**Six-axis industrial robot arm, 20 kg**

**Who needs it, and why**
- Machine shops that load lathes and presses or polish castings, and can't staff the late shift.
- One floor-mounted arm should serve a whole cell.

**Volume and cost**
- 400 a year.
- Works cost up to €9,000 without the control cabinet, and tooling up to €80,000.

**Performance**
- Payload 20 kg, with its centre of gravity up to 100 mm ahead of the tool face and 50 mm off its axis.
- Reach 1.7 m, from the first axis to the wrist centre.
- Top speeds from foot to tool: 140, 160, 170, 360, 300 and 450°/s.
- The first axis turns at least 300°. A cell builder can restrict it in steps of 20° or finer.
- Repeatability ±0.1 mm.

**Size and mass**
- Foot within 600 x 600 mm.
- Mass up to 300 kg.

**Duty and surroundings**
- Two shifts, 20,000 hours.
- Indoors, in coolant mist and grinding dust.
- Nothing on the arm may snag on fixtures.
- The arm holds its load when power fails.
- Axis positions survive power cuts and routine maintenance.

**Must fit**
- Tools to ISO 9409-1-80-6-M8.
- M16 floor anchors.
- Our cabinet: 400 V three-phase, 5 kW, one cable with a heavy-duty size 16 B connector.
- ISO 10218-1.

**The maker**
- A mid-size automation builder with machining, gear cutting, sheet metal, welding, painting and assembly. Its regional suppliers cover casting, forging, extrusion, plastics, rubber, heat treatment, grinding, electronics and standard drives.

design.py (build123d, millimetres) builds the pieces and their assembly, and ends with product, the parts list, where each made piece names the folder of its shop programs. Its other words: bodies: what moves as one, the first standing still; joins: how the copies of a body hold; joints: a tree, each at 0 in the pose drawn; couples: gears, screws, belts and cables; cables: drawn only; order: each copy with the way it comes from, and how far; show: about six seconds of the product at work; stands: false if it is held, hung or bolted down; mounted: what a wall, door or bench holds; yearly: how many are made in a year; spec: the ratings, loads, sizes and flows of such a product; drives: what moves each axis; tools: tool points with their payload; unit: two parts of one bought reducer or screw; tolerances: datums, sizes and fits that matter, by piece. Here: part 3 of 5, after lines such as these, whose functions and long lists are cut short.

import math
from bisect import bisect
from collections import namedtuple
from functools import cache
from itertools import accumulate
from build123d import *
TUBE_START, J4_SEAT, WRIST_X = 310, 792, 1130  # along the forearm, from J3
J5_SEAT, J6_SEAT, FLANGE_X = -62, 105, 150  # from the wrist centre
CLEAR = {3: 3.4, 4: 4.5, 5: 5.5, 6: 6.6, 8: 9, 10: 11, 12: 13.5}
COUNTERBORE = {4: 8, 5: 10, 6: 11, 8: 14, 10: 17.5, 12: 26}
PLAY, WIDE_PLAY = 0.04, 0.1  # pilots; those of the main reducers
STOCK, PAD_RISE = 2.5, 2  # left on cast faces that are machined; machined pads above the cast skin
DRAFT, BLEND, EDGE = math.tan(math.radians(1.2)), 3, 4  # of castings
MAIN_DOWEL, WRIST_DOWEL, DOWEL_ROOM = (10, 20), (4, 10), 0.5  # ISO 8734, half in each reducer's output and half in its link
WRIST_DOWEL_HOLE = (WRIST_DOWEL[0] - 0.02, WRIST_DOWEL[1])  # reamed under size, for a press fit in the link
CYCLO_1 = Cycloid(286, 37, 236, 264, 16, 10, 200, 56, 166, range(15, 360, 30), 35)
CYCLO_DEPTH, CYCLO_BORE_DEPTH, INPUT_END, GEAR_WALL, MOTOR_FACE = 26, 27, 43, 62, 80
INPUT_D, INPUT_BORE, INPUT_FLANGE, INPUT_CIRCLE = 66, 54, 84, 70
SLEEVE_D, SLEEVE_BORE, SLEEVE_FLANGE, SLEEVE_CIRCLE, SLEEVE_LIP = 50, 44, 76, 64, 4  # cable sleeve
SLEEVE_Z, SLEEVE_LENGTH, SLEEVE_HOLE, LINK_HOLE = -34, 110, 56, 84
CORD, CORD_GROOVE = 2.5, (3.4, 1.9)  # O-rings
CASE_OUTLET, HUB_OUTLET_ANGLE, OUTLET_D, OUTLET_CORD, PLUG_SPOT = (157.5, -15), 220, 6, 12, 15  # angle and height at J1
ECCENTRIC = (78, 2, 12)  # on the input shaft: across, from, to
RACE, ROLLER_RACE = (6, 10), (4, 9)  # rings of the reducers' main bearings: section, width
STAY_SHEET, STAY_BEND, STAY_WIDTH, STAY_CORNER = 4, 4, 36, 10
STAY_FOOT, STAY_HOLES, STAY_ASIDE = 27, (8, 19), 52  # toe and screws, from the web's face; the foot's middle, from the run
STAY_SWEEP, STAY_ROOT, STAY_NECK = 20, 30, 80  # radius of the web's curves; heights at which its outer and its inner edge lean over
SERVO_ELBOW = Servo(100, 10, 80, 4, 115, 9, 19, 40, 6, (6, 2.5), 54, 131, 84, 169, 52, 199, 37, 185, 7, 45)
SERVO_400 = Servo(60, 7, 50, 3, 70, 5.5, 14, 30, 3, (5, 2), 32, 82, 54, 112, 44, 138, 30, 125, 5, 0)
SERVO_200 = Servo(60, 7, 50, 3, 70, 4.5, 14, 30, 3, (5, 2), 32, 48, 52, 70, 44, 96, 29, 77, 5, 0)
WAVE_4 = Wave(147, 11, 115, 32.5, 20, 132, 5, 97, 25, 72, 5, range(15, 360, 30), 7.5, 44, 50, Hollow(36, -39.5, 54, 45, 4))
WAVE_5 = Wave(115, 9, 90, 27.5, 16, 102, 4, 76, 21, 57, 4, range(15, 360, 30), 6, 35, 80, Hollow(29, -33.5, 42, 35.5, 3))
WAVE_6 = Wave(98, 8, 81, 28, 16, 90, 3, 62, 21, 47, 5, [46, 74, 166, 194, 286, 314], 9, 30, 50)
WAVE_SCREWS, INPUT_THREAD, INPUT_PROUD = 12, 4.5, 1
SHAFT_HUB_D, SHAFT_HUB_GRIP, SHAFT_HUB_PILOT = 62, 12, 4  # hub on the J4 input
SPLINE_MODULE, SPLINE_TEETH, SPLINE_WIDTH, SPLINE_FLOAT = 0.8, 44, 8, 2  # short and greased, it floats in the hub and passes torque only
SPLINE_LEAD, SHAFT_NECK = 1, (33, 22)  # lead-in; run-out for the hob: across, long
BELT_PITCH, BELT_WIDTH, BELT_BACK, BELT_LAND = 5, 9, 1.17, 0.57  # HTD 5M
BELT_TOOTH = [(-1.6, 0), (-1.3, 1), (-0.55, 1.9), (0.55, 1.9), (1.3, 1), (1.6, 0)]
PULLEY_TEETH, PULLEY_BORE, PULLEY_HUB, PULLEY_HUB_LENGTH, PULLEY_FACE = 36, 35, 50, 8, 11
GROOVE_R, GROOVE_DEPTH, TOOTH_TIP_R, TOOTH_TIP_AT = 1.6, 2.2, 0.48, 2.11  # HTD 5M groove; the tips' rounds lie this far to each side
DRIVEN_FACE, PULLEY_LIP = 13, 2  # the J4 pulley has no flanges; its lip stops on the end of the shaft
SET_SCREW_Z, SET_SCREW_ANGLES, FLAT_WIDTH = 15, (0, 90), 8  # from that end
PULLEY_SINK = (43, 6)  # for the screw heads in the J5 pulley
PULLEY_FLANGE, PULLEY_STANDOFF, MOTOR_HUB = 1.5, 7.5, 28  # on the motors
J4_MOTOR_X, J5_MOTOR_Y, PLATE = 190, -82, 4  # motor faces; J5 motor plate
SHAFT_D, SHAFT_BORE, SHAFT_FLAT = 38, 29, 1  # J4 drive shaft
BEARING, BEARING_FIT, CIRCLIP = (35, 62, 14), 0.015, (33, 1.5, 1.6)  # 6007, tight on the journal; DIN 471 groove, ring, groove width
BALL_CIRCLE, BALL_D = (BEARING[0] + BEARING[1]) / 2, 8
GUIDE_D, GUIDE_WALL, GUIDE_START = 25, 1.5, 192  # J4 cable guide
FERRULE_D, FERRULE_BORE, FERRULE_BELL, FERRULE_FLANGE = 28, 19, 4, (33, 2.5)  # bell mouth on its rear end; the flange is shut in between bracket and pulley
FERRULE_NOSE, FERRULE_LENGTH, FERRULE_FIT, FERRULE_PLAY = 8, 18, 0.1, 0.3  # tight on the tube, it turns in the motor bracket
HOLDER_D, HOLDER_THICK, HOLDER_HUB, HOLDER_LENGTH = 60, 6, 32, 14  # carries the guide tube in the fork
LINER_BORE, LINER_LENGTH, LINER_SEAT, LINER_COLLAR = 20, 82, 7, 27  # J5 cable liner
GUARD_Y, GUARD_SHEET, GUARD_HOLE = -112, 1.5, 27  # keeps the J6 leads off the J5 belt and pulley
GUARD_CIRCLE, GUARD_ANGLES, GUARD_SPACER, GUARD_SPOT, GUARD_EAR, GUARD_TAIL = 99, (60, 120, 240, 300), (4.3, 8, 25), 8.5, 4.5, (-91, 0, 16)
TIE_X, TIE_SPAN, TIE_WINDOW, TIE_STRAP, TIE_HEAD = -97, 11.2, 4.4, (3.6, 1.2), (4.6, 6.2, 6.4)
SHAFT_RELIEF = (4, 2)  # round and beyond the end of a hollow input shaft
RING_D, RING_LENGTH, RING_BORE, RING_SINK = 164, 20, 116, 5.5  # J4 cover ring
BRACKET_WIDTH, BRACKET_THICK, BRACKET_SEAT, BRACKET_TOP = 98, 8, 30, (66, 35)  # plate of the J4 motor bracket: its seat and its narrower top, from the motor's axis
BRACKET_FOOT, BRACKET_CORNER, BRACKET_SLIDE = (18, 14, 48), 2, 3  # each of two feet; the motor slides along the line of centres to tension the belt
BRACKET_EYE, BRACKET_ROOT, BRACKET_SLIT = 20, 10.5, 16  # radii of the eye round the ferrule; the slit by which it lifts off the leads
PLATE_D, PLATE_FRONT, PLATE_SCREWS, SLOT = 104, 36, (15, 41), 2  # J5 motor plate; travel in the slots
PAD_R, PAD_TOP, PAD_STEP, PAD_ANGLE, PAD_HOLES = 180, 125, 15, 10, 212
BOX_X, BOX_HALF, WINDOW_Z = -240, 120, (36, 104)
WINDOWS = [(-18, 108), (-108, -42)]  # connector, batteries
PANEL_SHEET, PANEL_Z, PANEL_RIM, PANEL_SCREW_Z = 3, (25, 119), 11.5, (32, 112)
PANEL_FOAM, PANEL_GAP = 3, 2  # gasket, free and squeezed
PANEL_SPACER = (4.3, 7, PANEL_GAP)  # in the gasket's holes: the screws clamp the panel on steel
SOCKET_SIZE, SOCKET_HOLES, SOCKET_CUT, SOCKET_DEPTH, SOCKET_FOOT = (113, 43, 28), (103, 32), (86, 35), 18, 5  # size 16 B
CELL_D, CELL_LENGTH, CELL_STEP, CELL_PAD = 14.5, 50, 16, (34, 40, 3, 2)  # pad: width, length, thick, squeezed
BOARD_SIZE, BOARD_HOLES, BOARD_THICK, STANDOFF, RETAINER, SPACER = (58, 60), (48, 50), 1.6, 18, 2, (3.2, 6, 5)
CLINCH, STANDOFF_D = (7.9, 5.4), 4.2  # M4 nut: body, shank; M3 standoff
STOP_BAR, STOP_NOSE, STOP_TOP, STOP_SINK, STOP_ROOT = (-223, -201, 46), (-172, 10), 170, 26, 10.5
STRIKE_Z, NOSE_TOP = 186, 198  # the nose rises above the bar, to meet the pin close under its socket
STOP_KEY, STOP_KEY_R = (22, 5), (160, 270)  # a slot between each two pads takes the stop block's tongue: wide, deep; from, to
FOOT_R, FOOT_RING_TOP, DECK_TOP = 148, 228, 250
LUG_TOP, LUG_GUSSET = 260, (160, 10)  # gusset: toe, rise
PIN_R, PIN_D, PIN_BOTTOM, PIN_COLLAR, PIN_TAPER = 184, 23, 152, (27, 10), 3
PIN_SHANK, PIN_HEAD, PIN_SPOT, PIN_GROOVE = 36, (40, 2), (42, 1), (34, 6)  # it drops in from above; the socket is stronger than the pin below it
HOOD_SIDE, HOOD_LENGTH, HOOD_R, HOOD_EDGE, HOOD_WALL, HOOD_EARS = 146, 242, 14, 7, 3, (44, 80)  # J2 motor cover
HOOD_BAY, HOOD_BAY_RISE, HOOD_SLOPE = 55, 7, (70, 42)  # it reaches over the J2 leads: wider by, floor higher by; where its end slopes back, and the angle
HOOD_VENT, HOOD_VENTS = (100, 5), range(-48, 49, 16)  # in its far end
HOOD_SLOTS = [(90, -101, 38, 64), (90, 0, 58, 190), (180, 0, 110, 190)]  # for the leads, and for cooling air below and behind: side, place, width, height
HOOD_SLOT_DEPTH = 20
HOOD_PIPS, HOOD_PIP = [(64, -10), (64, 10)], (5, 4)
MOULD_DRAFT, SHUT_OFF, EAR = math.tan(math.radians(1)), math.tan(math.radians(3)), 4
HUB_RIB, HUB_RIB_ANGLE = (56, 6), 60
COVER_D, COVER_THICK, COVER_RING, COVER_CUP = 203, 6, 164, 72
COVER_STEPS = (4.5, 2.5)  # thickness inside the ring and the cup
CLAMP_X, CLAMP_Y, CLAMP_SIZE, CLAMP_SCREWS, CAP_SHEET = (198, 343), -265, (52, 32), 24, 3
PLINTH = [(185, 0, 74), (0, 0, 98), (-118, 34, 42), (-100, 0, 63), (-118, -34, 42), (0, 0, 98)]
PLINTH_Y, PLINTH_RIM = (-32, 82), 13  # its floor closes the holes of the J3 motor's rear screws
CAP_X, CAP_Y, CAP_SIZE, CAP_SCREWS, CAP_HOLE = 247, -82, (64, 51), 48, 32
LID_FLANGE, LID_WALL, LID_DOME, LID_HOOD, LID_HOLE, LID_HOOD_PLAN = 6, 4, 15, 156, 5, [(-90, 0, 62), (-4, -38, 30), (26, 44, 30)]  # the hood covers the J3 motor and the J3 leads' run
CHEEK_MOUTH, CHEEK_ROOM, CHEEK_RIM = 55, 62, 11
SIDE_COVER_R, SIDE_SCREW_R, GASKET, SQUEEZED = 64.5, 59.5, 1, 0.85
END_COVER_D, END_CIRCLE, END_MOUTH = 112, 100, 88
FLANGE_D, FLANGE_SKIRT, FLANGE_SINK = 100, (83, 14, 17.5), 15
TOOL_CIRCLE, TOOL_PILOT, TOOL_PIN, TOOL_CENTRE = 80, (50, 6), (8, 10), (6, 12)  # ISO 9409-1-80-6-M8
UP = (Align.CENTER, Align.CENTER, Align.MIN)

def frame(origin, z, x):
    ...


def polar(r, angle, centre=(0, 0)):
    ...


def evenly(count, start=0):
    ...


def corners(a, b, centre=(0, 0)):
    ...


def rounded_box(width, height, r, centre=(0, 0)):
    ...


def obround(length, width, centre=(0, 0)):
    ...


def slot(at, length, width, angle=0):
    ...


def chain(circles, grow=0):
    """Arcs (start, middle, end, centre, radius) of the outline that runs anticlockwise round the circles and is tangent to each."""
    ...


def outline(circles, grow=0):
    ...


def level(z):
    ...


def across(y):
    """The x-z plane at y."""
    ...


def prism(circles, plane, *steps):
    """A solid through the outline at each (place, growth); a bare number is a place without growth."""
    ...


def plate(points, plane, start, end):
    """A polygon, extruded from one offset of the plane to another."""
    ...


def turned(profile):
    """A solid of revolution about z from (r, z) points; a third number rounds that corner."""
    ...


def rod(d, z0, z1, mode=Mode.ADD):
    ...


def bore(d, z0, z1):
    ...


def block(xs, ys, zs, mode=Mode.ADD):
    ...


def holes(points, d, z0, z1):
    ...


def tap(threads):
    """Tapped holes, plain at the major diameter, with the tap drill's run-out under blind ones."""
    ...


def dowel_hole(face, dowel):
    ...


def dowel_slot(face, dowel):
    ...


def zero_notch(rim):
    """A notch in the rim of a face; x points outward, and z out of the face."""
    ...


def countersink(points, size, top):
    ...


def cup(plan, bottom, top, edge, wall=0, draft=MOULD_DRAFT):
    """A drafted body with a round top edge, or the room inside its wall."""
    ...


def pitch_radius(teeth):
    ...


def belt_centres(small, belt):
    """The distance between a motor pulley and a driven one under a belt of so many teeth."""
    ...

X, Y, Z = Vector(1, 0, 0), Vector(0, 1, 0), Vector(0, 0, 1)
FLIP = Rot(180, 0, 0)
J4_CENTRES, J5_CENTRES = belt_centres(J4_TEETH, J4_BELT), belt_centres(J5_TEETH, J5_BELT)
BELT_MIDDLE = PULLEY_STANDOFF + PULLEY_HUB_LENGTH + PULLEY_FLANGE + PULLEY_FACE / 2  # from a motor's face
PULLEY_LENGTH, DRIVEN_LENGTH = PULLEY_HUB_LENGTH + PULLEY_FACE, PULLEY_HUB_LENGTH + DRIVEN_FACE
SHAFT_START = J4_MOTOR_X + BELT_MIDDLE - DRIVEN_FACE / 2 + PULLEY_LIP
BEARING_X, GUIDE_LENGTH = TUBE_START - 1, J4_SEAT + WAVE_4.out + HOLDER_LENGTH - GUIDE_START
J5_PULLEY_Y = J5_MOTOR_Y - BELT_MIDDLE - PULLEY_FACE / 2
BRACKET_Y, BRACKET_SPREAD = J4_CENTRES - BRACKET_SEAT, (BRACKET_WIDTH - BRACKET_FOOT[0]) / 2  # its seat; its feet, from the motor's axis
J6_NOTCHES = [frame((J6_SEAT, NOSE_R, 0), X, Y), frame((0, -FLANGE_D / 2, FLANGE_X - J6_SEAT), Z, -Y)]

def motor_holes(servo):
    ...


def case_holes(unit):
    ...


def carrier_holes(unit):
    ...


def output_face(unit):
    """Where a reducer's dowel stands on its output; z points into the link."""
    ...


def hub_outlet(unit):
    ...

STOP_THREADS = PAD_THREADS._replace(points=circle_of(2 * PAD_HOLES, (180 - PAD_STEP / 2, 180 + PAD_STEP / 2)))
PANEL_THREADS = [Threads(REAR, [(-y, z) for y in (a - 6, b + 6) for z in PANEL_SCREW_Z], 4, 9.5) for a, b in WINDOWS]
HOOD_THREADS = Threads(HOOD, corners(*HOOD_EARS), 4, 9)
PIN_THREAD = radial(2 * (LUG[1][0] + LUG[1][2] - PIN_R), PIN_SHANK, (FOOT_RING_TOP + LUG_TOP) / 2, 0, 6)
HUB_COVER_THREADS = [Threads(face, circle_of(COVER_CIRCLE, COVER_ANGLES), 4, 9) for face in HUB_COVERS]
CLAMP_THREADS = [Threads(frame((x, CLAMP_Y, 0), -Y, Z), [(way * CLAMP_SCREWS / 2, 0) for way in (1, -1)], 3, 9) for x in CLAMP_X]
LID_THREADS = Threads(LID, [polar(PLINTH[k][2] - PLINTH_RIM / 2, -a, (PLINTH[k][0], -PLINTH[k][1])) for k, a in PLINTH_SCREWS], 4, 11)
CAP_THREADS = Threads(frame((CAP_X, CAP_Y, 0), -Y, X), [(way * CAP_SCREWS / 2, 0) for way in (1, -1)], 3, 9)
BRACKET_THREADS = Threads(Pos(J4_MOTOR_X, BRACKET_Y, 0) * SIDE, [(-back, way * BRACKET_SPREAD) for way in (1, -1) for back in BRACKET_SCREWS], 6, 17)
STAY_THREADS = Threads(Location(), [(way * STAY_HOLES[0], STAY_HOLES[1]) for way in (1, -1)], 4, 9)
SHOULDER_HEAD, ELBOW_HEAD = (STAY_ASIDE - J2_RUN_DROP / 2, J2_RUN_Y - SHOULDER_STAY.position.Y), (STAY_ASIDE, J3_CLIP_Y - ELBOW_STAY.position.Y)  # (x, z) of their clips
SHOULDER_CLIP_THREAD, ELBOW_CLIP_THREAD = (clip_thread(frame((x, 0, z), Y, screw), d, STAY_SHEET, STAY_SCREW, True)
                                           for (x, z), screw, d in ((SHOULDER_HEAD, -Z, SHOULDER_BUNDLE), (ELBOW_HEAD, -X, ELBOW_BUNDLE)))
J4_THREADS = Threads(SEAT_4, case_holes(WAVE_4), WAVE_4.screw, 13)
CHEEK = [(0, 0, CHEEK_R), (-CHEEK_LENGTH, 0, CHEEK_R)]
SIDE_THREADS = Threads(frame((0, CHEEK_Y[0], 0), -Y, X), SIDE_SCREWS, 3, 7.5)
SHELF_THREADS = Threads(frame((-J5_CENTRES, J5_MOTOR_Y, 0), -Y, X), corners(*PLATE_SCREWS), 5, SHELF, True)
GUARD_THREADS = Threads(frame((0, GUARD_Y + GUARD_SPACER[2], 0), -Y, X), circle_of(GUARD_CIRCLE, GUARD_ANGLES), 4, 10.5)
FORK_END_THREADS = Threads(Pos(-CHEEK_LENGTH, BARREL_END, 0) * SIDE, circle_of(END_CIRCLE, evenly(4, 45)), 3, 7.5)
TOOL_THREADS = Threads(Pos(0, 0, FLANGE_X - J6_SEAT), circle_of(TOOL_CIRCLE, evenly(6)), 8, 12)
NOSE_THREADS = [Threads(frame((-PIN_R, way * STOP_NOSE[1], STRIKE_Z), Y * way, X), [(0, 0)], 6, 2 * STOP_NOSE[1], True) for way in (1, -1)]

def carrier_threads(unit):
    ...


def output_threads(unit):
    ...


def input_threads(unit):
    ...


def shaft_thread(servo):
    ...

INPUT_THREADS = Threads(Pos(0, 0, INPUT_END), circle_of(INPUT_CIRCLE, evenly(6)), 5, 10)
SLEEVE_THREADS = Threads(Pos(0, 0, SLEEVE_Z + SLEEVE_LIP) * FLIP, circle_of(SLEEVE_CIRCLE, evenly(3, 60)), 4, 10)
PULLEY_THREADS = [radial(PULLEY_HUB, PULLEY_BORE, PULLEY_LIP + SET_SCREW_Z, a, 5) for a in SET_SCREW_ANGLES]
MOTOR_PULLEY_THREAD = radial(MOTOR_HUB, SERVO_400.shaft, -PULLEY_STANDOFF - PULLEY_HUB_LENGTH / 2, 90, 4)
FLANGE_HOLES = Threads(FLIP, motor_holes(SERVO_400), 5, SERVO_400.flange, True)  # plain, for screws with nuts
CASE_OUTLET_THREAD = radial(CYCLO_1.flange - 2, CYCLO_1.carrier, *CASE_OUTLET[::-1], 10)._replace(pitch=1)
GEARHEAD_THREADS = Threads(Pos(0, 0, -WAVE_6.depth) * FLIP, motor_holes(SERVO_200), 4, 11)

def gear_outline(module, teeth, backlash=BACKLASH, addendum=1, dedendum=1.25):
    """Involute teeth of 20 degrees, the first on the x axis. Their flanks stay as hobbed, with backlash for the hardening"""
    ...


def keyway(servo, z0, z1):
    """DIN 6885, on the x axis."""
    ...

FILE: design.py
SLEEVE_OUTSIDE = [(SLEEVE_FLANGE / 2, 0), (SLEEVE_FLANGE / 2, SLEEVE_LIP), ((SLEEVE_D - PLAY) / 2, SLEEVE_LIP), ((SLEEVE_D - PLAY) / 2, SLEEVE_LENGTH - 3), (SLEEVE_D / 2 - 1.2, SLEEVE_LENGTH)]
SLEEVE_INSIDE = [(SLEEVE_BORE / 2 + 0.8, SLEEVE_LENGTH), (SLEEVE_BORE / 2, SLEEVE_LENGTH - 0.8), (SLEEVE_BORE / 2, 2), (SLEEVE_BORE / 2 + 2, 0)]


@cache
def make_cable_sleeve():
    with BuildPart() as sleeve:
        add(turned(SLEEVE_OUTSIDE + SLEEVE_INSIDE))
        holes(SLEEVE_THREADS.points, CLEAR[SLEEVE_THREADS.size], 0, SLEEVE_LIP)
    return sleeve.part


SHAFT_LENGTH = J4_SEAT + WAVE_4.hollow.end - SPLINE_FLOAT - SHAFT_START
SHAFT_SHOULDER = BEARING_X + BEARING[2] - SHAFT_START
SHAFT_GROOVE = BEARING_X - CIRCLIP[2] - SHAFT_START
SEAT_R, JOURNAL_R, SPLINE_R = (PULLEY_BORE - PLAY) / 2, (BEARING[0] + BEARING_FIT) / 2, SPLINE_MODULE * SPLINE_TEETH / 2
SPLINE_TIP, SPLINE_START = SPLINE_R + SPLINE_MODULE, SHAFT_LENGTH - SPLINE_WIDTH
SHAFT_OUTSIDE = [(SEAT_R - 0.8, 0), (SEAT_R, 0.8), (SEAT_R, SHAFT_GROOVE + 0.5), (JOURNAL_R, SHAFT_GROOVE + 1), (JOURNAL_R, SHAFT_SHOULDER), (SHAFT_D / 2, SHAFT_SHOULDER),
                 (SHAFT_D / 2, SPLINE_START - SHAFT_NECK[1]), (SHAFT_NECK[0] / 2, SPLINE_START - SHAFT_NECK[1]), (SHAFT_NECK[0] / 2, SPLINE_START),
                 (SPLINE_TIP, SPLINE_START), (SPLINE_TIP, SHAFT_LENGTH - SPLINE_LEAD), (SPLINE_TIP - SPLINE_LEAD, SHAFT_LENGTH)]


def make_drive_shaft():
    with BuildPart() as shaft:
        rod(SHAFT_D + 1, 0, SPLINE_START - 1)
        extrude(level(SPLINE_START - 1) * gear_outline(SPLINE_MODULE, SPLINE_TEETH, addendum=1.25), amount=SPLINE_WIDTH + 1, dir=Z)
        add(turned([(SHAFT_BORE / 2, 0), *SHAFT_OUTSIDE, (SHAFT_BORE / 2, SHAFT_LENGTH)]), mode=Mode.INTERSECT)
        add(ring(CIRCLIP[0], SHAFT_D, SHAFT_GROOVE, SHAFT_GROOVE + CIRCLIP[2]), mode=Mode.SUBTRACT)  # DIN 471
        with Locations(*[Pos(0, 0, SET_SCREW_Z) * Rot(0, 0, a) for a in SET_SCREW_ANGLES]):
            block((PULLEY_BORE / 2 - SHAFT_FLAT, SHAFT_D), (-SHAFT_D / 2, SHAFT_D / 2), (-FLAT_WIDTH / 2, FLAT_WIDTH / 2), Mode.SUBTRACT)
    return shaft.part


def input_pilot(unit, floor, top):
    """The recess that centres a piece on a hollow input shaft, from its mouth inward."""
    r = unit.hollow.d / 2
    return [(r + 0.5, top), (r, top - 0.5), (r, floor)]


SHAFT_HUB_LENGTH = SHAFT_HUB_GRIP + SHAFT_HUB_PILOT
SHAFT_HUB_INSIDE = [*input_pilot(WAVE_4, SHAFT_HUB_GRIP, SHAFT_HUB_LENGTH), (SPLINE_R - SPLINE_MODULE, SHAFT_HUB_GRIP),
                    (SPLINE_R - SPLINE_MODULE, 2 * SPLINE_LEAD), (SPLINE_R - SPLINE_MODULE + 2 * SPLINE_LEAD, 0)]


def hub_spline():
    return gear_outline(SPLINE_MODULE, SPLINE_TEETH, 0, 1.25, 1.25)


def make_shaft_hub():
    with BuildPart() as hub:
        add(turned([(SHAFT_HUB_D / 2, 0), (SHAFT_HUB_D / 2, SHAFT_HUB_LENGTH), *SHAFT_HUB_INSIDE]))
        extrude(hub_spline(), amount=SHAFT_HUB_GRIP, dir=Z, mode=Mode.SUBTRACT)
        holes(input_threads(WAVE_4).points, CLEAR[WAVE_4.hollow.screw], 0, SHAFT_HUB_GRIP)
    return hub.part


HOLDER_OUTSIDE = [((HOLDER_D - PLAY) / 2, 0), ((HOLDER_D - PLAY) / 2, HOLDER_THICK - 0.5), (HOLDER_D / 2 - 0.5, HOLDER_THICK), (HOLDER_HUB / 2, HOLDER_THICK), (HOLDER_HUB / 2, HOLDER_LENGTH)]
HOLDER_INSIDE = [((GUIDE_D + WIDE_PLAY) / 2, HOLDER_LENGTH), ((GUIDE_D + WIDE_PLAY) / 2, SHAFT_RELIEF[1] + 0.5), (GUIDE_D / 2 + 0.55, SHAFT_RELIEF[1]),
                 ((WAVE_4.shaft + SHAFT_RELIEF[0]) / 2, SHAFT_RELIEF[1]), ((WAVE_4.shaft + SHAFT_RELIEF[0]) / 2, 0)]


def make_guide_holder():
    with BuildPart() as holder:
        add(turned(HOLDER_OUTSIDE + HOLDER_INSIDE))
    return holder.part


def make_guide_tube():
    with BuildPart() as tube:
        rod(GUIDE_D, 0, GUIDE_LENGTH)
        bore(GUIDE_D - 2 * GUIDE_WALL, 0, GUIDE_LENGTH)
    return tube.part


FERRULE_SEAT_R, FERRULE_NECK = (GUIDE_D - FERRULE_FIT) / 2, FERRULE_LENGTH - FERRULE_FLANGE[1]
FERRULE_OUTSIDE = [(FERRULE_D / 2 - 0.3, 0), (FERRULE_D / 2, 0.5), (FERRULE_D / 2, FERRULE_NECK), (FERRULE_FLANGE[0] / 2, FERRULE_NECK), (FERRULE_FLANGE[0] / 2, FERRULE_LENGTH)]
FERRULE_INSIDE = [(FERRULE_SEAT_R + 0.5, FERRULE_LENGTH), (FERRULE_SEAT_R, FERRULE_LENGTH - 1), (FERRULE_SEAT_R, FERRULE_NOSE), (FERRULE_BORE / 2 + 1, FERRULE_NOSE), (FERRULE_BORE / 2, FERRULE_NOSE - 1)]


def make_guide_ferrule():
    with BuildPart() as ferrule:
        add(turned([*FERRULE_OUTSIDE, *FERRULE_INSIDE, (FERRULE_BORE / 2, 0, FERRULE_BELL)]))
    return ferrule.part


def groove_plan(teeth):
    """One HTD 5M groove on the x axis, as a chain of circles: rim, tip, groove, tip."""
    r = pitch_radius(teeth) - BELT_LAND
    angle = math.degrees(math.asin(TOOTH_TIP_AT / (r - TOOTH_TIP_R)))
    return [(0, 0, r), (*polar(r - TOOTH_TIP_R, -angle), TOOTH_TIP_R), (r - GROOVE_DEPTH + GROOVE_R, 0, -GROOVE_R), (*polar(r - TOOTH_TIP_R, angle), TOOTH_TIP_R)]


def groove_arcs(teeth):
    return chain(groove_plan(teeth))[1:]


def grooves(teeth, z0, z1):
    arcs = groove_arcs(teeth)
    first, last = arcs[0][0], arcs[-1][2]
    with BuildPart() as cutter:
        with BuildSketch(level(z0)):
            with BuildLine():
                for arc in arcs:
                    ThreePointArc(*arc[:3])
                for arc, following in zip(arcs, arcs[1:]):
                    Line(arc[2], following[0])
                Polyline(last, (last[0] + 1, last[1]), (first[0] + 1, first[1]), first)
            make_face()
        extrude(amount=z1 - z0, dir=Z)
    return [Rot(0, 0, a) * cutter.part for a in evenly(teeth)]


PULLEY_TIP_R = pitch_radius(PULLEY_TEETH) - BELT_LAND
DRIVEN_INSIDE = [(PULLEY_BORE / 2 + 0.5, DRIVEN_LENGTH), (PULLEY_BORE / 2, DRIVEN_LENGTH - 0.5), (PULLEY_BORE / 2, PULLEY_LIP), (SHAFT_BORE / 2, PULLEY_LIP), (SHAFT_BORE / 2, 0)]


def pulley_outside(face):
    return [(PULLEY_TIP_R, 0), (PULLEY_TIP_R, face), (PULLEY_HUB / 2, face), (PULLEY_HUB / 2, face + PULLEY_HUB_LENGTH)]


def make_driven_pulley():
    with BuildPart() as pulley:
        add(turned(pulley_outside(DRIVEN_FACE) + DRIVEN_INSIDE))
        add(grooves(PULLEY_TEETH, 0, DRIVEN_FACE), mode=Mode.SUBTRACT)
        for threads in PULLEY_THREADS:
            tap(threads)
    return pulley.part


PULLEY_FLOOR = J5_SEAT + WAVE_5.hollow.end - J5_PULLEY_Y
WRIST_PULLEY_INSIDE = [*input_pilot(WAVE_5, PULLEY_FLOOR, PULLEY_LENGTH), (WAVE_5.hollow.bore / 2, PULLEY_FLOOR), (WAVE_5.hollow.bore / 2, PULLEY_SINK[1]), (PULLEY_SINK[0] / 2, PULLEY_SINK[1]), (PULLEY_SINK[0] / 2, 0)]


def make_wrist_pulley():
    with BuildPart() as pulley:
        add(turned(pulley_outside(PULLEY_FACE) + WRIST_PULLEY_INSIDE))
        add(grooves(PULLEY_TEETH, 0, PULLEY_FACE), mode=Mode.SUBTRACT)
        holes(input_threads(WAVE_5).points, CLEAR[WAVE_5.hollow.screw], 0, PULLEY_FLOOR)
    return pulley.part


LINER_OUTSIDE = [(GUIDE_D / 2 - 0.5, 0), (GUIDE_D / 2, 0.5), (GUIDE_D / 2, LINER_LENGTH - LINER_SEAT - 2), (LINER_COLLAR / 2, LINER_LENGTH - LINER_SEAT - 2), (LINER_COLLAR / 2, LINER_LENGTH - LINER_SEAT),
                 ((GUIDE_D - PLAY) / 2, LINER_LENGTH - LINER_SEAT), ((GUIDE_D - PLAY) / 2, LINER_LENGTH - 1), (GUIDE_D / 2 - 0.5, LINER_LENGTH)]
LINER_INSIDE = [(LINER_BORE / 2 + 0.8, LINER_LENGTH), (LINER_BORE / 2, LINER_LENGTH - 0.8), (LINER_BORE / 2, 0.8), (LINER_BORE / 2 + 0.8, 0)]


def make_cable_liner():
    with BuildPart() as liner:
        add(turned(LINER_OUTSIDE + LINER_INSIDE))
    return liner.part


def cut_sheet(shape, thick, round_holes=(), windows=()):
    """A flat piece: an outline, less (points, diameter) holes and outlines of windows."""
    with BuildPart() as sheet:
        extrude(outline(shape), amount=thick, dir=Z)
        for points, d in round_holes:
            holes(points, d, 0, thick)
        for window in windows:
            extrude(outline(window), amount=thick, dir=Z, mode=Mode.SUBTRACT)
    return sheet.part


# the J4 motor bracket lies on the motor's face, with its feet on each side of the motor; their seat is toward -y
BRACKET_HEELS = rounded_box(BRACKET_WIDTH, BRACKET_FOOT[1], BRACKET_CORNER, (0, BRACKET_FOOT[1] / 2 - BRACKET_SEAT))
BRACKET_ROOTS = [(way * (BRACKET_EYE + BRACKET_ROOT), -BRACKET_SEAT - BRACKET_ROOT, -BRACKET_ROOT) for way in (-1, 1)]
BRACKET_PLAN = [BRACKET_HEELS[0], *rounded_box(BRACKET_TOP[0], 2 * BRACKET_TOP[1], BRACKET_CORNER)[:2], *BRACKET_HEELS[1:3],
                BRACKET_ROOTS[0], (0, -J4_CENTRES, BRACKET_EYE), BRACKET_ROOTS[1], BRACKET_HEELS[3]]
BRACKET_FEET = [rounded_box(*BRACKET_FOOT[:2], BRACKET_CORNER, (way * BRACKET_SPREAD, BRACKET_FOOT[1] / 2 - BRACKET_SEAT)) for way in (1, -1)]
BRACKET_WINDOW = slot((0, 0), 2 * BRACKET_SLIDE, SERVO_400.pilot + WIDE_PLAY, 90)  # its sides guide the motor's pilot
BRACKET_SLOTS = [slot(at, 2 * BRACKET_SLIDE, CLEAR[FLANGE_HOLES.size], 90) for at in FLANGE_HOLES.points]
BRACKET_SOLE = frame((0, -BRACKET_SEAT, 0), -Y, Z)


def make_motor_bracket():
    with BuildPart() as bracket:
        extrude(outline(BRACKET_PLAN), amount=BRACKET_THICK, dir=Z)
        for foot in BRACKET_FEET:
            extrude(outline(foot), amount=BRACKET_FOOT[2], dir=-Z)
        for window in (BRACKET_WINDOW, *BRACKET_SLOTS):
            extrude(outline(window), amount=BRACKET_THICK, dir=Z, mode=Mode.SUBTRACT)
        with Locations((0, -J4_CENTRES)):
            r = (FERRULE_D + FERRULE_PLAY) / 2
            add(turned([(0, 0), (r, 0), (r, BRACKET_THICK - 0.5), (r + 0.5, BRACKET_THICK), (0, BRACKET_THICK)]), mode=Mode.SUBTRACT)
            block((-BRACKET_SLIT / 2, BRACKET_SLIT / 2), (-BRACKET_EYE, 0), (0, BRACKET_THICK), Mode.SUBTRACT)
        with Locations(BRACKET_SOLE):
            holes(BRACKET_THREADS.points, CLEAR[BRACKET_THREADS.size], -BRACKET_FOOT[1], 0)
    return bracket.part


Flat = namedtuple("Flat", "shape thick holes windows sunk", defaults=[(), (), None])  # sunk: threads that take countersunk screws


def flat_piece(flat):
    with BuildPart() as piece:
        add(cut_sheet(*flat[:4]))
        if flat.sunk:
            countersink(flat.sunk.points, flat.sunk.size, flat.thick)
    return piece.part


PLATE_CORNER = math.sqrt((PLATE_D / 2 - 4) ** 2 - (PLATE_FRONT - 4) ** 2)
MOTOR_PLATE = Flat([(PLATE_FRONT - 4, -PLATE_CORNER, 4), (PLATE_FRONT - 4, PLATE_CORNER, 4), (0, 0, PLATE_D / 2)], PLATE, [([(0, 0)], SERVO_400.pilot + 0.3), (motor_holes(SERVO_400), CLEAR[5])],
                   [slot(at, 2 * SLOT, CLEAR[5]) for at in SHELF_THREADS.points])
GUARD_PLAN = [(0, 0, GUARD_CIRCLE / 2 + GUARD_EAR), GUARD_TAIL]
CABLE_GUARD = Flat(GUARD_PLAN, GUARD_SHEET, [([(0, 0)], GUARD_HOLE), (GUARD_THREADS.points, CLEAR[GUARD_THREADS.size])],
                   [rounded_box(TIE_WINDOW, TIE_WINDOW, 0.3, (TIE_X, way * (TIE_SPAN + TIE_WINDOW) / 2)) for way in (1, -1)])


def make_motor_plate():
    return flat_piece(MOTOR_PLATE)


def make_cable_guard():
    return flat_piece(CABLE_GUARD)


def stay_plan(head, toe):
    """The outline of a stay's web, carried on down to the toe of its foot."""
    x = STAY_WIDTH / 2
    return [(STAY_CORNER - x, toe + STAY_CORNER, STAY_CORNER), (x - STAY_CORNER, toe + STAY_CORNER, STAY_CORNER), *head, (STAY_SWEEP - x, STAY_ROOT, STAY_SWEEP)]


# the elbow's stay reaches over to its clip with an arm, so that its web keeps off the twisting leads
SHOULDER_WEB = [(STAY_WIDTH / 2 + STAY_SWEEP, STAY_NECK, -STAY_SWEEP), (*SHOULDER_HEAD, STAY_CORNER)]
ELBOW_WEB = [(STAY_WIDTH / 2 + STAY_SWEEP, ELBOW_HEAD[1] - STAY_CORNER - STAY_SWEEP, -STAY_SWEEP), (*ELBOW_HEAD, STAY_CORNER), (STAY_CORNER, ELBOW_HEAD[1], STAY_CORNER)]


def harness_stay(web, clip):
    with BuildPart() as stay:
        with BuildSketch(Plane.YZ) as angle:
            top = clip.face.position.Z + STAY_SWEEP
            Polygon((-STAY_SHEET, 0), (STAY_FOOT, 0), (STAY_FOOT, STAY_SHEET), (0, STAY_SHEET), (0, top), (-STAY_SHEET, top), align=None)
            for corner, radius in (((0, STAY_SHEET), STAY_BEND), ((-STAY_SHEET, 0), STAY_BEND + STAY_SHEET)):
                fillet(angle.vertices().sort_by_distance((*corner, 0))[0], radius)
        extrude(amount=STAY_ASIDE + STAY_SWEEP, both=True)
        add(prism(stay_plan(web, -STAY_FOOT), across, -STAY_FOOT, 2 * STAY_FOOT), mode=Mode.INTERSECT)
        fillet(stay.edges().filter_by(Axis.Z).group_by(Axis.Y)[-1], STAY_CORNER)
        holes(STAY_THREADS.points, CLEAR[STAY_THREADS.size], 0, STAY_SHEET)
        tap(clip)
    return stay.part


def make_shoulder_stay():
    return harness_stay(SHOULDER_WEB, SHOULDER_CLIP_THREAD)


def make_elbow_stay():
    return harness_stay(ELBOW_WEB, ELBOW_CLIP_THREAD)


# ================================================================ turned pieces and stops
RING_OUTSIDE = [(RING_D / 2, 0.3), (RING_D / 2, RING_LENGTH - 1), (RING_D / 2 - 1, RING_LENGTH)]
RING_INSIDE = [(RING_BORE / 2 + 0.5, RING_LENGTH), (RING_BORE / 2, RING_LENGTH - 1), (RING_BORE / 2, WAVE_4.thick), (WAVE_4.flange / 2, WAVE_4.thick), (WAVE_4.flange / 2, 1), (WAVE_4.flange / 2 + 0.7, 0.3)]


def make_cover_ring():
    with BuildPart() as ring:
        add(turned(RING_OUTSIDE + RING_INSIDE))
        holes(J4_THREADS.points, CLEAR[WAVE_4.screw], 0, RING_LENGTH)
        holes(J4_THREADS.points, COUNTERBORE[WAVE_4.screw], RING_LENGTH - RING_SINK, RING_LENGTH)
    return ring.part


FLANGE_FACE = FLANGE_X - J6_SEAT
FLANGE_OUTSIDE = [(FLANGE_D / 2 - 1, FLANGE_SKIRT[1]), (FLANGE_D / 2, FLANGE_SKIRT[1] + 1), (FLANGE_D / 2, FLANGE_FACE - 1), (FLANGE_D / 2 - 1, FLANGE_FACE)]
FLANGE_FRONT = [(TOOL_PILOT[0] / 2 + 0.5, FLANGE_FACE), (TOOL_PILOT[0] / 2, FLANGE_FACE - 0.5), (TOOL_PILOT[0] / 2, FLANGE_FACE - TOOL_PILOT[1]), (0, FLANGE_FACE - TOOL_PILOT[1])]
FLANGE_BACK = [(0, WAVE_6.out), (WAVE_6.output / 2, WAVE_6.out), (WAVE_6.output / 2, FLANGE_SKIRT[2] + 0.5), (WAVE_6.output / 2 + 0.5, FLANGE_SKIRT[2]), (FLANGE_SKIRT[0] / 2, FLANGE_SKIRT[2]),
               (FLANGE_SKIRT[0] / 2, FLANGE_SKIRT[1])]
TOOL_PIN_AT = polar(TOOL_CIRCLE / 2, 90)


def make_tool_flange():
    with BuildPart() as flange:
        add(turned(FLANGE_OUTSIDE + FLANGE_FRONT + FLANGE_BACK))
        holes(carrier_holes(WAVE_6), CLEAR[WAVE_6.bolt], WAVE_6.out, FLANGE_FACE)
        holes(carrier_holes(WAVE_6), COUNTERBORE[WAVE_6.bolt], FLANGE_FACE - FLANGE_SINK, FLANGE_FACE)
        holes([TOOL_PIN_AT], TOOL_PIN[0], FLANGE_FACE - TOOL_PIN[1], FLANGE_FACE)
        bore(TOOL_CENTRE[0], FLANGE_FACE - TOOL_CENTRE[1], FLANGE_FACE)
        tap(TOOL_THREADS)
        dowel_hole(output_face(WAVE_6) * FLIP, WRIST_DOWEL_HOLE)
        zero_notch(J6_NOTCHES[1])
    return flange.part


PIN_BODY, PIN_SEAT = FOOT_RING_TOP - PIN_BOTTOM, LUG_TOP - PIN_SPOT[1] - PIN_BOTTOM
PIN_LENGTH, PIN_NECK, PIN_GROOVE_Z = PIN_SEAT + PIN_HEAD[1], PIN_BODY - PIN_COLLAR[1], PIN_THREAD.face.position.Z - PIN_BOTTOM - PIN_GROOVE[1] / 2
PIN_OUTSIDE = [(PIN_D / 2 - 1, 0), (PIN_D / 2, 1), (PIN_D / 2, PIN_NECK - PIN_TAPER), (PIN_COLLAR[0] / 2, PIN_NECK), (PIN_COLLAR[0] / 2, PIN_BODY), (PIN_SHANK / 2 - 0.5, PIN_BODY),
               ((PIN_SHANK - PLAY) / 2, PIN_BODY + 0.5), ((PIN_SHANK - PLAY) / 2, PIN_SEAT), (PIN_HEAD[0] / 2, PIN_SEAT), (PIN_HEAD[0] / 2, PIN_LENGTH)]


def make_stop_pin():
    with BuildPart() as pin:
        add(turned([(0, 0), *PIN_OUTSIDE, (0, PIN_LENGTH)]))
        add(ring(PIN_GROOVE[0], PIN_HEAD[0], PIN_GROOVE_Z, PIN_GROOVE_Z + PIN_GROOVE[1]), mode=Mode.SUBTRACT)  # for its set screw
    return pin.part


TONGUE_WIDTH, TONGUE_BOTTOM = STOP_KEY[0] - WIDE_PLAY, PAD_TOP - STOP_KEY[1] + 0.5
STOP_PLAN = [(STOP_NOSE[0] - 3, 3 - STOP_NOSE[1], 3), (STOP_NOSE[0] - 3, STOP_NOSE[1] - 3, 3), (STOP_BAR[1] + STOP_ROOT, STOP_NOSE[1] + STOP_ROOT, -STOP_ROOT), (STOP_BAR[1] - 3, STOP_BAR[2] - 3, 3), (STOP_BAR[0] + 3, STOP_BAR[2] - 3, 3),
             (STOP_BAR[0] + 3, 3 - STOP_BAR[2], 3), (STOP_BAR[1] - 3, 3 - STOP_BAR[2], 3), (STOP_BAR[1] + STOP_ROOT, -STOP_NOSE[1] - STOP_ROOT, -STOP_ROOT)]

NOSE_PLAN = rounded_box(STOP_NOSE[0] - STOP_BAR[0], 2 * STOP_NOSE[1], 3, ((STOP_NOSE[0] + STOP_BAR[0]) / 2, 0))


def make_stop_block():
    with BuildPart() as stop:
        add(prism(STOP_PLAN, level, TONGUE_BOTTOM, STOP_TOP))
        add(prism(NOSE_PLAN, level, STOP_TOP, NOSE_TOP))
        for way in (1, -1):
            block((STOP_BAR[0], STOP_NOSE[0]), (way * TONGUE_WIDTH / 2, way * STOP_BAR[2]), (TONGUE_BOTTOM, PAD_TOP), Mode.SUBTRACT)
        holes(STOP_THREADS.points, CLEAR[STOP_THREADS.size], PAD_TOP, STOP_TOP)
        holes(STOP_THREADS.points, COUNTERBORE[STOP_THREADS.size], STOP_TOP - STOP_SINK, STOP_TOP)
        tap(NOSE_THREADS[0])
    return stop.part


# ================================================================ covers
COVER_FACE = [(COVER_D / 2, COVER_THICK - 0.5), (COVER_D / 2 - 0.5, COVER_THICK), (COVER_RING / 2 + 1.5, COVER_THICK), (COVER_RING / 2, COVER_STEPS[0]), (COVER_CUP / 2, COVER_STEPS[0]),
              (COVER_CUP / 2 - 2, COVER_STEPS[1]), (0, COVER_STEPS[1])]
COVER_SLOT = slot(((HUB_RIB[0] + COVER_D) / 2, 0), COVER_D - HUB_RIB[0] - 2, HUB_RIB[1] + 4)


@cache
def make_hub_cover():
    with BuildPart() as cover:
        add(turned([(0, 0), (COVER_D / 2, 0), *COVER_FACE]))
        extrude(outline(COVER_SLOT), amount=COVER_THICK, dir=Z, mode=Mode.SUBTRACT)
        countersink(HUB_COVER_THREADS[0].points, HUB_COVER_THREADS[0].size, COVER_THICK)
    return cover.part


def disc(d):
    return [(0, 0, d / 2)]


def cheek(r):
    return [(x, y, r) for x, y, _ in CHEEK]


SIDE_COVER = Flat(cheek(SIDE_COVER_R), CAP_SHEET, sunk=SIDE_THREADS)
SIDE_GASKET = Flat(cheek(SIDE_COVER_R), GASKET, [(SIDE_THREADS.points, CLEAR[SIDE_THREADS.size])], [cheek(CHEEK_MOUTH)])

END_COVER = Flat(disc(END_COVER_D), CAP_SHEET, sunk=FORK_END_THREADS)
END_GASKET = Flat(disc(END_COVER_D), GASKET, [(FORK_END_THREADS.points, CLEAR[FORK_END_THREADS.size]), ([(0, 0)], END_MOUTH)])
CLAMP_PLATE = Flat(obround(*CLAMP_SIZE), CAP_SHEET, sunk=CLAMP_THREADS[0])
ELBOW_CAP = Flat(obround(*CAP_SIZE), CAP_SHEET, sunk=CAP_THREADS)
CAP_GASKET = Flat(obround(*CAP_SIZE), GASKET, [(CAP_THREADS.points, CLEAR[CAP_THREADS.size]), ([(0, 0)], CAP_HOLE)])


def make_side_cover():
    return flat_piece(SIDE_COVER)


def make_side_gasket():
    return flat_piece(SIDE_GASKET)


def make_end_cover():
    return flat_piece(END_COVER)


def make_end_gasket():
    return flat_piece(END_GASKET)


def make_clamp_plate():
    return flat_piece(CLAMP_PLATE)


def make_elbow_cap():
    return flat_piece(ELBOW_CAP)


def make_cap_gasket():
    return flat_piece(CAP_GASKET)


HOOD_CORNER = HOOD_SIDE / 2 - HOOD_R
HOOD_PLAN = [*rounded_box(HOOD_SIDE, HOOD_SIDE, HOOD_R)[:3], (HOOD_CORNER + HOOD_BAY, -HOOD_CORNER, HOOD_R), (HOOD_CORNER + HOOD_BAY, HOOD_CORNER - HOOD_BAY_RISE, HOOD_R)]


def hood_body(wall=0):
    """The cover's drafted box, whose end slopes back over the leads, or the room inside its wall."""
    start, slope = HOOD_SLOPE
    end = Plane(Pos(start, 0, HOOD_LENGTH) * Rot(0, slope, 0)).offset(-wall)
    with BuildPart() as body:
        add(prism(HOOD_PLAN, level, (0, -wall), (HOOD_LENGTH - wall, -wall - (HOOD_LENGTH - wall) * MOULD_DRAFT)))
        split(bisect_by=end, keep=Keep.BOTTOM)
        fillet([edge for edge in body.edges() if edge.bounding_box().min.Z > HOOD_LENGTH / 2], HOOD_EDGE - wall)
    return body.part


@cache
def hood_outside():
    with BuildPart() as hood:
        add(hood_body())
        for x, y in HOOD_THREADS.points:
            add(prism([(x, y, 7), (x, y - math.copysign(12, y), 12)], level, (0, 0), (EAR, -0.1)))
        with Locations(*[(x, y, HOOD_LENGTH) for x, y in HOOD_PIPS]):
            Cone(HOOD_PIP[0] / 2, HOOD_PIP[0] / 2 - 0.5, HOOD_PIP[1], align=UP)
    return hood.part


def hood_slot(y, width, height):  # in the wall at +x
    lean = height * SHUT_OFF
    return plate([(y - width / 2, 0), (y + width / 2, 0), (y + width / 2 - lean, height), (y - width / 2 + lean, height)], Plane.YZ, HOOD_SIDE / 2 - HOOD_SLOT_DEPTH, HOOD_SIDE / 2 + lean + 2)


@cache
def hood_inside():
    with BuildPart() as room:
        add(hood_body(HOOD_WALL))
        for side, *sizes in HOOD_SLOTS:
            with Locations(Rot(0, 0, side)):
                add(hood_slot(*sizes))
        for y in HOOD_VENTS:
            add(prism(obround(*HOOD_VENT, (0, y)), level, HOOD_LENGTH - HOOD_WALL - 1, HOOD_LENGTH + 1))
        with Locations(*HOOD_THREADS.points):
            rod(CLEAR[HOOD_THREADS.size], 0, EAR)
    return room.part


def make_motor_cover():
    with BuildPart() as cover:
        add(hood_outside())
        add(hood_inside(), mode=Mode.SUBTRACT)
    return cover.part


LID_PLAN = [(x, y, r - PLINTH_RIM + 2) for x, y, r in PLINTH]
LID_CUPS = [(LID_PLAN, LID_DOME, 7), (LID_HOOD_PLAN, LID_HOOD, 10)]  # plan, height, edge
LID_GASKET = Flat(PLINTH, GASKET, [(LID_THREADS.points, LID_HOLE)], [[(x, y, r - PLINTH_RIM) for x, y, r in PLINTH]])


@cache
def lid_skin(stock=0):  # with the housing it carries off the heat of the J3 and J4 motors
    with BuildPart() as lid:
        add(prism(PLINTH, level, (-stock, stock * DRAFT), (LID_FLANGE, -LID_FLANGE * DRAFT)))
        for plan, top, edge in LID_CUPS:
            add(cup(plan, 0, top, edge, 0, DRAFT))
    return lid.part


@cache
def lid_room():
    with BuildPart() as room:
        for plan, top, edge in LID_CUPS:
            add(cup(plan, -STOCK, top, edge, LID_WALL, DRAFT))
    return room.part


def make_elbow_lid():
    with BuildPart() as lid:
        add(lid_skin())
        add(lid_room(), mode=Mode.SUBTRACT)
        holes(LID_THREADS.points, LID_HOLE, 0, LID_FLANGE)
    return lid.part


def make_lid_gasket():
    return flat_piece(LID_GASKET)


# ================================================================ the base's rear panels, about the middles of their windows
def panel(window, threads, round_holes, windows=()):
    middle = (-sum(window) / 2, sum(WINDOW_Z) / 2)
    shape = rounded_box(window[1] - window[0] + 2 * PANEL_RIM, PANEL_Z[1] - PANEL_Z[0], 4, (0, sum(PANEL_Z) / 2 - middle[1]))
    return Flat(shape, PANEL_SHEET, [([(x - middle[0], y - middle[1]) for x, y in threads.points], CLEAR[threads.size]), *round_holes], windows)


def panel_gasket(flat, window):
    return Flat(flat.shape, PANEL_FOAM, [(flat.holes[0][0], PANEL_SPACER[1])], [rounded_box(window[1] - window[0], WINDOW_Z[1] - WINDOW_Z[0], 1)])


SOCKET_POINTS, BOARD_POINTS = corners(*(v / 2 for v in SOCKET_HOLES)), corners(*(v / 2 for v in BOARD_HOLES))
CELL_POINTS, CELL_Z = [(way * CELL_STEP / 2, 0) for way in (1, -1)], PANEL_SHEET + CELL_PAD[3] + CELL_D / 2
CELL_SLOT = 2 * math.sqrt((CELL_D / 2) ** 2 - (STANDOFF - CELL_Z) ** 2)
CONNECTOR_PANEL = panel(WINDOWS[0], PANEL_THREADS[0], [(SOCKET_POINTS, CLINCH[1])], [rounded_box(*SOCKET_CUT, 2)])
BATTERY_PANEL = panel(WINDOWS[1], PANEL_THREADS[1], [(BOARD_POINTS, STANDOFF_D)])
CONNECTOR_GASKET, BATTERY_GASKET = map(panel_gasket, (CONNECTOR_PANEL, BATTERY_PANEL), WINDOWS)
CELL_RETAINER = Flat(rounded_box(*BOARD_SIZE, 3), RETAINER, [(BOARD_POINTS, CLEAR[3])], [rounded_box(CELL_SLOT, CELL_LENGTH + 0.4, 0.5, at) for at in CELL_POINTS])
BATTERY_BOARD = Flat(rounded_box(*BOARD_SIZE, 3), BOARD_THICK, [(BOARD_POINTS, 3.2)])


def make_connector_panel():
    return flat_piece(CONNECTOR_PANEL)


def make_battery_panel():
    return flat_piece(BATTERY_PANEL)


def make_connector_gasket():
    return flat_piece(CONNECTOR_GASKET)


def make_battery_gasket():
    return flat_piece(BATTERY_GASKET)


def make_cell_retainer():
    return flat_piece(CELL_RETAINER)


def make_battery_board():
    return flat_piece(BATTERY_BOARD)


# ================================================================ bought: servo motors, with the flange on z = 0 and the shaft downward
def ring(inner, outer, z0, z1):
    return turned([(inner / 2, z0), (outer / 2, z0), (outer / 2, z1), (inner / 2, z1)])


def cord_groove(d, way):
    """A face groove at z = 0 for an O-ring of bore d."""
    add(ring(d + CORD - CORD_GROOVE[0], d + CORD + CORD_GROOVE[0], 0, way * CORD_GROOVE[1]), mode=Mode.SUBTRACT)


def motor_cord(servo):
    return servo.pilot + (6 if servo is SERVO_ELBOW else 4)


def make_stator(servo):
    with BuildPart() as stator:
        with BuildSketch():
            Rectangle(servo.frame, servo.frame)
            Circle(servo.circle / 2 + servo.hole + 0.5, mode=Mode.INTERSECT)
        extrude(amount=servo.flange)
        with BuildSketch():
            RegularPolygon(0.48 * servo.frame, 8, major_radius=False, rotation=22.5)
        extrude(amount=servo.stator)
        rod(servo.pilot - PLAY, -servo.spigot, 0)
        bore(servo.rotor + 1, servo.flange + 4, servo.stator)
        bore(servo.shaft + 6.1, -servo.spigot, servo.stator)
        holes(motor_holes(servo), servo.hole, 0, servo.flange)
        if servo.frame > SERVO_400.frame:
            cord_groove(motor_cord(servo), 1)
    return stator.part


def make_rotor(servo):
    r, width, height = servo.shaft / 2 - PLAY / 4, *servo.key
    with BuildPart() as rotor:
        add(turned([(0, -servo.shaft_length), (r - 0.8, -servo.shaft_length), (r, 0.8 - servo.shaft_length), (r, -servo.shoulder), (servo.shaft / 2 + 3, -servo.shoulder), (servo.shaft / 2 + 3, servo.flange + 12),
                    (servo.rotor / 2, servo.flange + 12), (servo.rotor / 2, servo.stator - 8), (r, servo.stator - 8), (r, servo.brake + 8), (0, servo.brake + 8)]))
        with BuildSketch(Plane.YZ):  # DIN 6885 key
            with Locations((0, -(servo.shaft_length + servo.shoulder) / 2)):
                SlotOverall(servo.shaft_length - servo.shoulder - 6, width - PLAY / 2, rotation=90)
        extrude(amount=servo.shaft / 2 + height)
        if servo.frame > SERVO_400.frame:
            tap(shaft_thread(servo))
    return rotor.part


def make_brake(servo):
    with BuildPart() as brake:
        r = servo.brake_d / 2
        add(turned([(servo.shaft / 2 + 0.05, servo.stator), (r, servo.stator), (r, servo.brake - 3), (r - 3, servo.brake), (servo.shaft / 2 + 0.05, servo.brake)]))
    return brake.part


def plug_frames(servo):
    """The faces of the power and the encoder plug; z points along the lead."""
    return [Rot(0, 0, servo.plug_angle) * frame((servo.plug_r, way * servo.plug_gap, servo.plug_z), X, Z) for way in (1, -1)]


def make_encoder(servo):
    with BuildPart() as encoder:
        r = servo.cap_d / 2
        add(turned([(0, servo.brake), (r, servo.brake), (r, servo.length - 3), (r - 3, servo.length), (0, servo.length)]))
        with Locations(*plug_frames(servo)):
            rod(1.8 * servo.plug_gap, r / 2 - servo.plug_r, 0)
        bore(servo.shaft + 1, servo.brake, servo.brake + 9)
    return encoder.part


# ================================================================ bought: reducers, with the seat on z = 0
def main_bearing_heights(unit):
    return (2 - unit.thick, CYCLO_DEPTH - 2 - RACE[1])


def make_cycloid_case(unit):
    with BuildPart() as case:
        r, body, inner = unit.flange / 2, (unit.body - WIDE_PLAY) / 2, unit.carrier / 2 + 0.5
        add(turned([(inner, -unit.thick), (r - 1, -unit.thick), (r, 1 - unit.thick), (r, -1), (r - 1, 0), (body, 0), (body, CYCLO_DEPTH - 1), (body - 1, CYCLO_DEPTH), (inner, CYCLO_DEPTH)]))
        for z in main_bearing_heights(unit):
            bore(unit.carrier + 2 * RACE[0], z, z + RACE[1])
        cord_groove(unit.body + 5, -1)
        holes(case_holes(unit), CLEAR[unit.screw], -unit.thick, 0)
        holes(case_holes(unit), COUNTERBORE[unit.screw], -unit.thick, unit.screw + 1 - unit.thick)
        if unit is CYCLO_1:
            with Locations(CASE_OUTLET_THREAD.face):
                bore(PLUG_SPOT, 0, 2)
            tap(CASE_OUTLET_THREAD)
    return case.part


def make_cycloid_carrier(unit):
    with BuildPart() as carrier:
        r, floor = (unit.carrier - WIDE_PLAY) / 2, SLEEVE_Z + SLEEVE_LIP
        add(turned([(SLEEVE_FLANGE / 2 + 1, -unit.out), (r - 1, -unit.out), (r, 1 - unit.out), (r, CYCLO_DEPTH), (INPUT_D / 2 + 0.05, CYCLO_DEPTH), (INPUT_D / 2 + 0.05, floor + 15),
                    (SLEEVE_D / 2, floor + 15), (SLEEVE_D / 2, floor), (SLEEVE_FLANGE / 2 + 1, floor)]))
        for z in main_bearing_heights(unit):
            add(ring(unit.carrier - 2 * RACE[0], unit.carrier, z, z + RACE[1]), mode=Mode.SUBTRACT)
        bore(SLEEVE_D + 2 * CORD_GROOVE[0], floor, floor + CORD_GROOVE[1])
        bore(ECCENTRIC[0] + 0.2, ECCENTRIC[1] - 0.05, ECCENTRIC[2] + 0.05)
        tap(carrier_threads(unit))
        tap(SLEEVE_THREADS)
        dowel_hole(output_face(unit), MAIN_DOWEL)
        if unit is not CYCLO_1:
            holes([hub_outlet(unit)], OUTLET_D, -unit.out, CYCLO_DEPTH)
            with Locations((*hub_outlet(unit), -unit.out)):
                cord_groove(OUTLET_CORD, 1)
    return carrier.part


@cache
def make_cycloid_input():
    with BuildPart() as shaft:
        add(ring(INPUT_BORE, INPUT_D, SLEEVE_Z + SLEEVE_LIP + 15.5, INPUT_END))
        add(ring(INPUT_BORE, INPUT_FLANGE - PLAY, INPUT_END - INPUT_THREADS.depth - 4, INPUT_END))
        add(ring(INPUT_BORE, *ECCENTRIC))
        tap(INPUT_THREADS)
    return shaft.part


@cache
def make_race(d, section, width, outer):
    """One ring of a bearing whose rolling elements run on the circle d."""
    with BuildPart() as race:
        add(ring(d + 0.1, d + 2 * section, 0, width) if outer else ring(d - 2 * section, d - 0.1, 0, width))
    return race.part


def make_ball_race(outer):
    """One ring of the 6007; the row of balls is drawn with the inner one."""
    with BuildPart() as race:
        add(make_race(BALL_CIRCLE, (BEARING[1] - BEARING[0]) / 4, BEARING[2], outer))
        with Locations((0, 0, BEARING[2] / 2)):
            Torus(BALL_CIRCLE / 2, (BALL_D + WIDE_PLAY * outer) / 2, mode=Mode.SUBTRACT if outer else Mode.ADD)
    return race.part


def wave_spline(unit):
    """Radius of the toothed ring, and where it starts and ends."""
    return unit.output / 2 - 6, 7 - unit.depth, 16 - unit.depth


def wave_bearing_z(unit):
    return unit.top - 1 - ROLLER_RACE[1]


def make_wave_case(unit):
    spline, start, end = wave_spline(unit)
    r, body, inner = (unit.flange - PLAY) / 2, (unit.body - PLAY) / 2, unit.output / 2 + 0.5
    with BuildPart() as case:
        add(turned([(unit.shaft / 2 + 0.05, -unit.depth), (body - 0.5, -unit.depth), (body, 0.5 - unit.depth), (body, unit.top), (inner, unit.top), (inner, end), (spline, end), (spline, start - 1),
                    (unit.shaft / 2 + 0.05, start - 1)]))
        add(ring(unit.body - 1, 2 * r, 0, unit.thick))
        bore(unit.output + 2 * ROLLER_RACE[0], wave_bearing_z(unit), unit.top - 1)
        holes(case_holes(unit), CLEAR[unit.screw], 0, unit.thick)
        if unit is WAVE_6:
            bore(SERVO_200.pilot, -unit.depth, SERVO_200.spigot + 0.5 - unit.depth)
            tap(GEARHEAD_THREADS)
    return case.part


def make_wave_output(unit):
    spline, start, end = wave_spline(unit)
    r, floor = (unit.output - PLAY) / 2, wave_bearing_z(unit)
    with BuildPart() as output:
        add(turned([(0, floor), (spline - 1.1, floor), (spline - 1.1, start), (spline - 0.1, start), (spline - 0.1, floor - 2), (r, floor - 2), (r, unit.out - 0.5), (r - 0.5, unit.out), (0, unit.out)]))
        add(ring(unit.output - 2 * ROLLER_RACE[0], unit.output, floor, unit.top - 1), mode=Mode.SUBTRACT)
        if unit.hollow:
            bore(unit.shaft + 0.9, floor, unit.out)
        tap(output_threads(unit))
        dowel_slot(output_face(unit), WRIST_DOWEL)  # the unit is ordered with it
    return output.part


def make_wave_input(unit):
    spline, start, end = wave_spline(unit)
    tail, nose = (unit.hollow.end, unit.out + INPUT_PROUD) if unit.hollow else (SERVO_200.spigot + 1 - unit.depth, wave_bearing_z(unit) - 1)
    with BuildPart() as generator:
        rod(unit.shaft - PLAY, tail, nose)
        rod(2 * spline - 2.4, start + 0.5, end - 0.5)
        rod(unit.shaft + 6, start - 0.6, start + 0.5)  # the shoulder by which its own bearing locates it
        if unit.hollow:
            rod(unit.hollow.d - PLAY, tail, -unit.depth - 0.4)
            holes(input_threads(unit).points, unit.hollow.screw, tail, tail + INPUT_THREAD)
        else:
            keyway(SERVO_200, tail, nose)
        bore(unit.hollow.bore if unit.hollow else SERVO_200.shaft, tail, nose)
    return generator.part


# ================================================================ bought: belts, pulleys, seals and small parts
def belt_line(small, belt):
    """The radii, the slant of the runs and their length; the driven pulley is at the origin, the motor on the x axis."""
    r1, r2, centres = pitch_radius(PULLEY_TEETH), pitch_radius(small), belt_centres(small, belt)
    slant = math.asin((r1 - r2) / centres)
    return r1, r2, centres, slant, centres * math.cos(slant)


def make_belt(small, teeth):
    r1, r2, centres, slant, run = belt_line(small, teeth)
    wrap, top = r2 * (math.pi - 2 * slant), math.pi / 2 - slant

    def point(s, h):  # s along the pitch line, clockwise from the driven pulley's top, and h outside it
        if s < run:
            return (r1 + h) * math.cos(top) + s * math.sin(top), (r1 + h) * math.sin(top) - s * math.cos(top)
        if s < run + wrap:
            return polar(r2 + h, math.degrees(top - (s - run) / r2), (centres, 0))
        if s < 2 * run + wrap:
            x, y = point(2 * run + wrap - s, h)
            return x, -y
        return polar(r1 + h, math.degrees(-top - (s - 2 * run - wrap) / r1))

    with BuildPart() as belt:
        extrude(outline([(0, 0, r1), (centres, 0, r2)], BELT_BACK), amount=BELT_WIDTH / 2, both=True)
        add(plate([point((k + 0.5) * BELT_PITCH + u, -BELT_LAND - h) for k in range(teeth) for u, h in BELT_TOOTH], Plane.XY, -BELT_WIDTH, BELT_WIDTH), mode=Mode.SUBTRACT)
    return belt.part


def pulley_turns(small, belt):
    """The angles at which the driven and the motor pulley take the belt's teeth."""
    _, r2, _, slant, run = belt_line(small, belt)
    top = 90 - math.degrees(slant)
    return top + 180 / PULLEY_TEETH, top - math.degrees((BELT_PITCH / 2 - run) % BELT_PITCH / r2)


def make_motor_pulley(teeth):
    r, top = pitch_radius(teeth), PULLEY_FACE / 2 - BELT_MIDDLE
    with BuildPart() as pulley:
        rod(2 * (r - BELT_LAND), top - PULLEY_FACE, top)
        add(grooves(teeth, top - PULLEY_FACE, top), mode=Mode.SUBTRACT)
        for z in (top, top - PULLEY_FACE - PULLEY_FLANGE):
            rod(2 * r + 5, z, z + PULLEY_FLANGE)
        rod(MOTOR_HUB, top, -PULLEY_STANDOFF)
        bore(SERVO_400.shaft, -SERVO_400.shaft_length, 0)
        keyway(SERVO_400, -SERVO_400.shaft_length, 0)
        tap(MOTOR_PULLEY_THREAD)
    return pulley.part


def make_lip_seal(shaft, outer, width):
    """DIN 3760 A: the air side lies on z = 0."""
    r, h = shaft / 2, (outer - shaft) / 2
    case = [(0.93, 0), (1, 0.1), (1, 0.9), (0.93, 1), (0.76, 1), (0.72, 0.95), (0.72, 0.28)]
    lip = [(0.3, 0.28), (0.25, 0.42), (0.36, 0.6), (0.36, 0.88), (0.23, 0.95), (0, 0.72), (0.2, 0.28), (0.22, 0)]
    with BuildPart() as seal:
        add(turned([*((r + a * h, b * width) for a, b in case), *((r + a * width, b * width) for a, b in lip)]))
    return seal.part


def make_o_ring(d):
    with BuildPart() as o_ring:
        Torus((d + CORD) / 2, CORD / 2)
    return o_ring.part
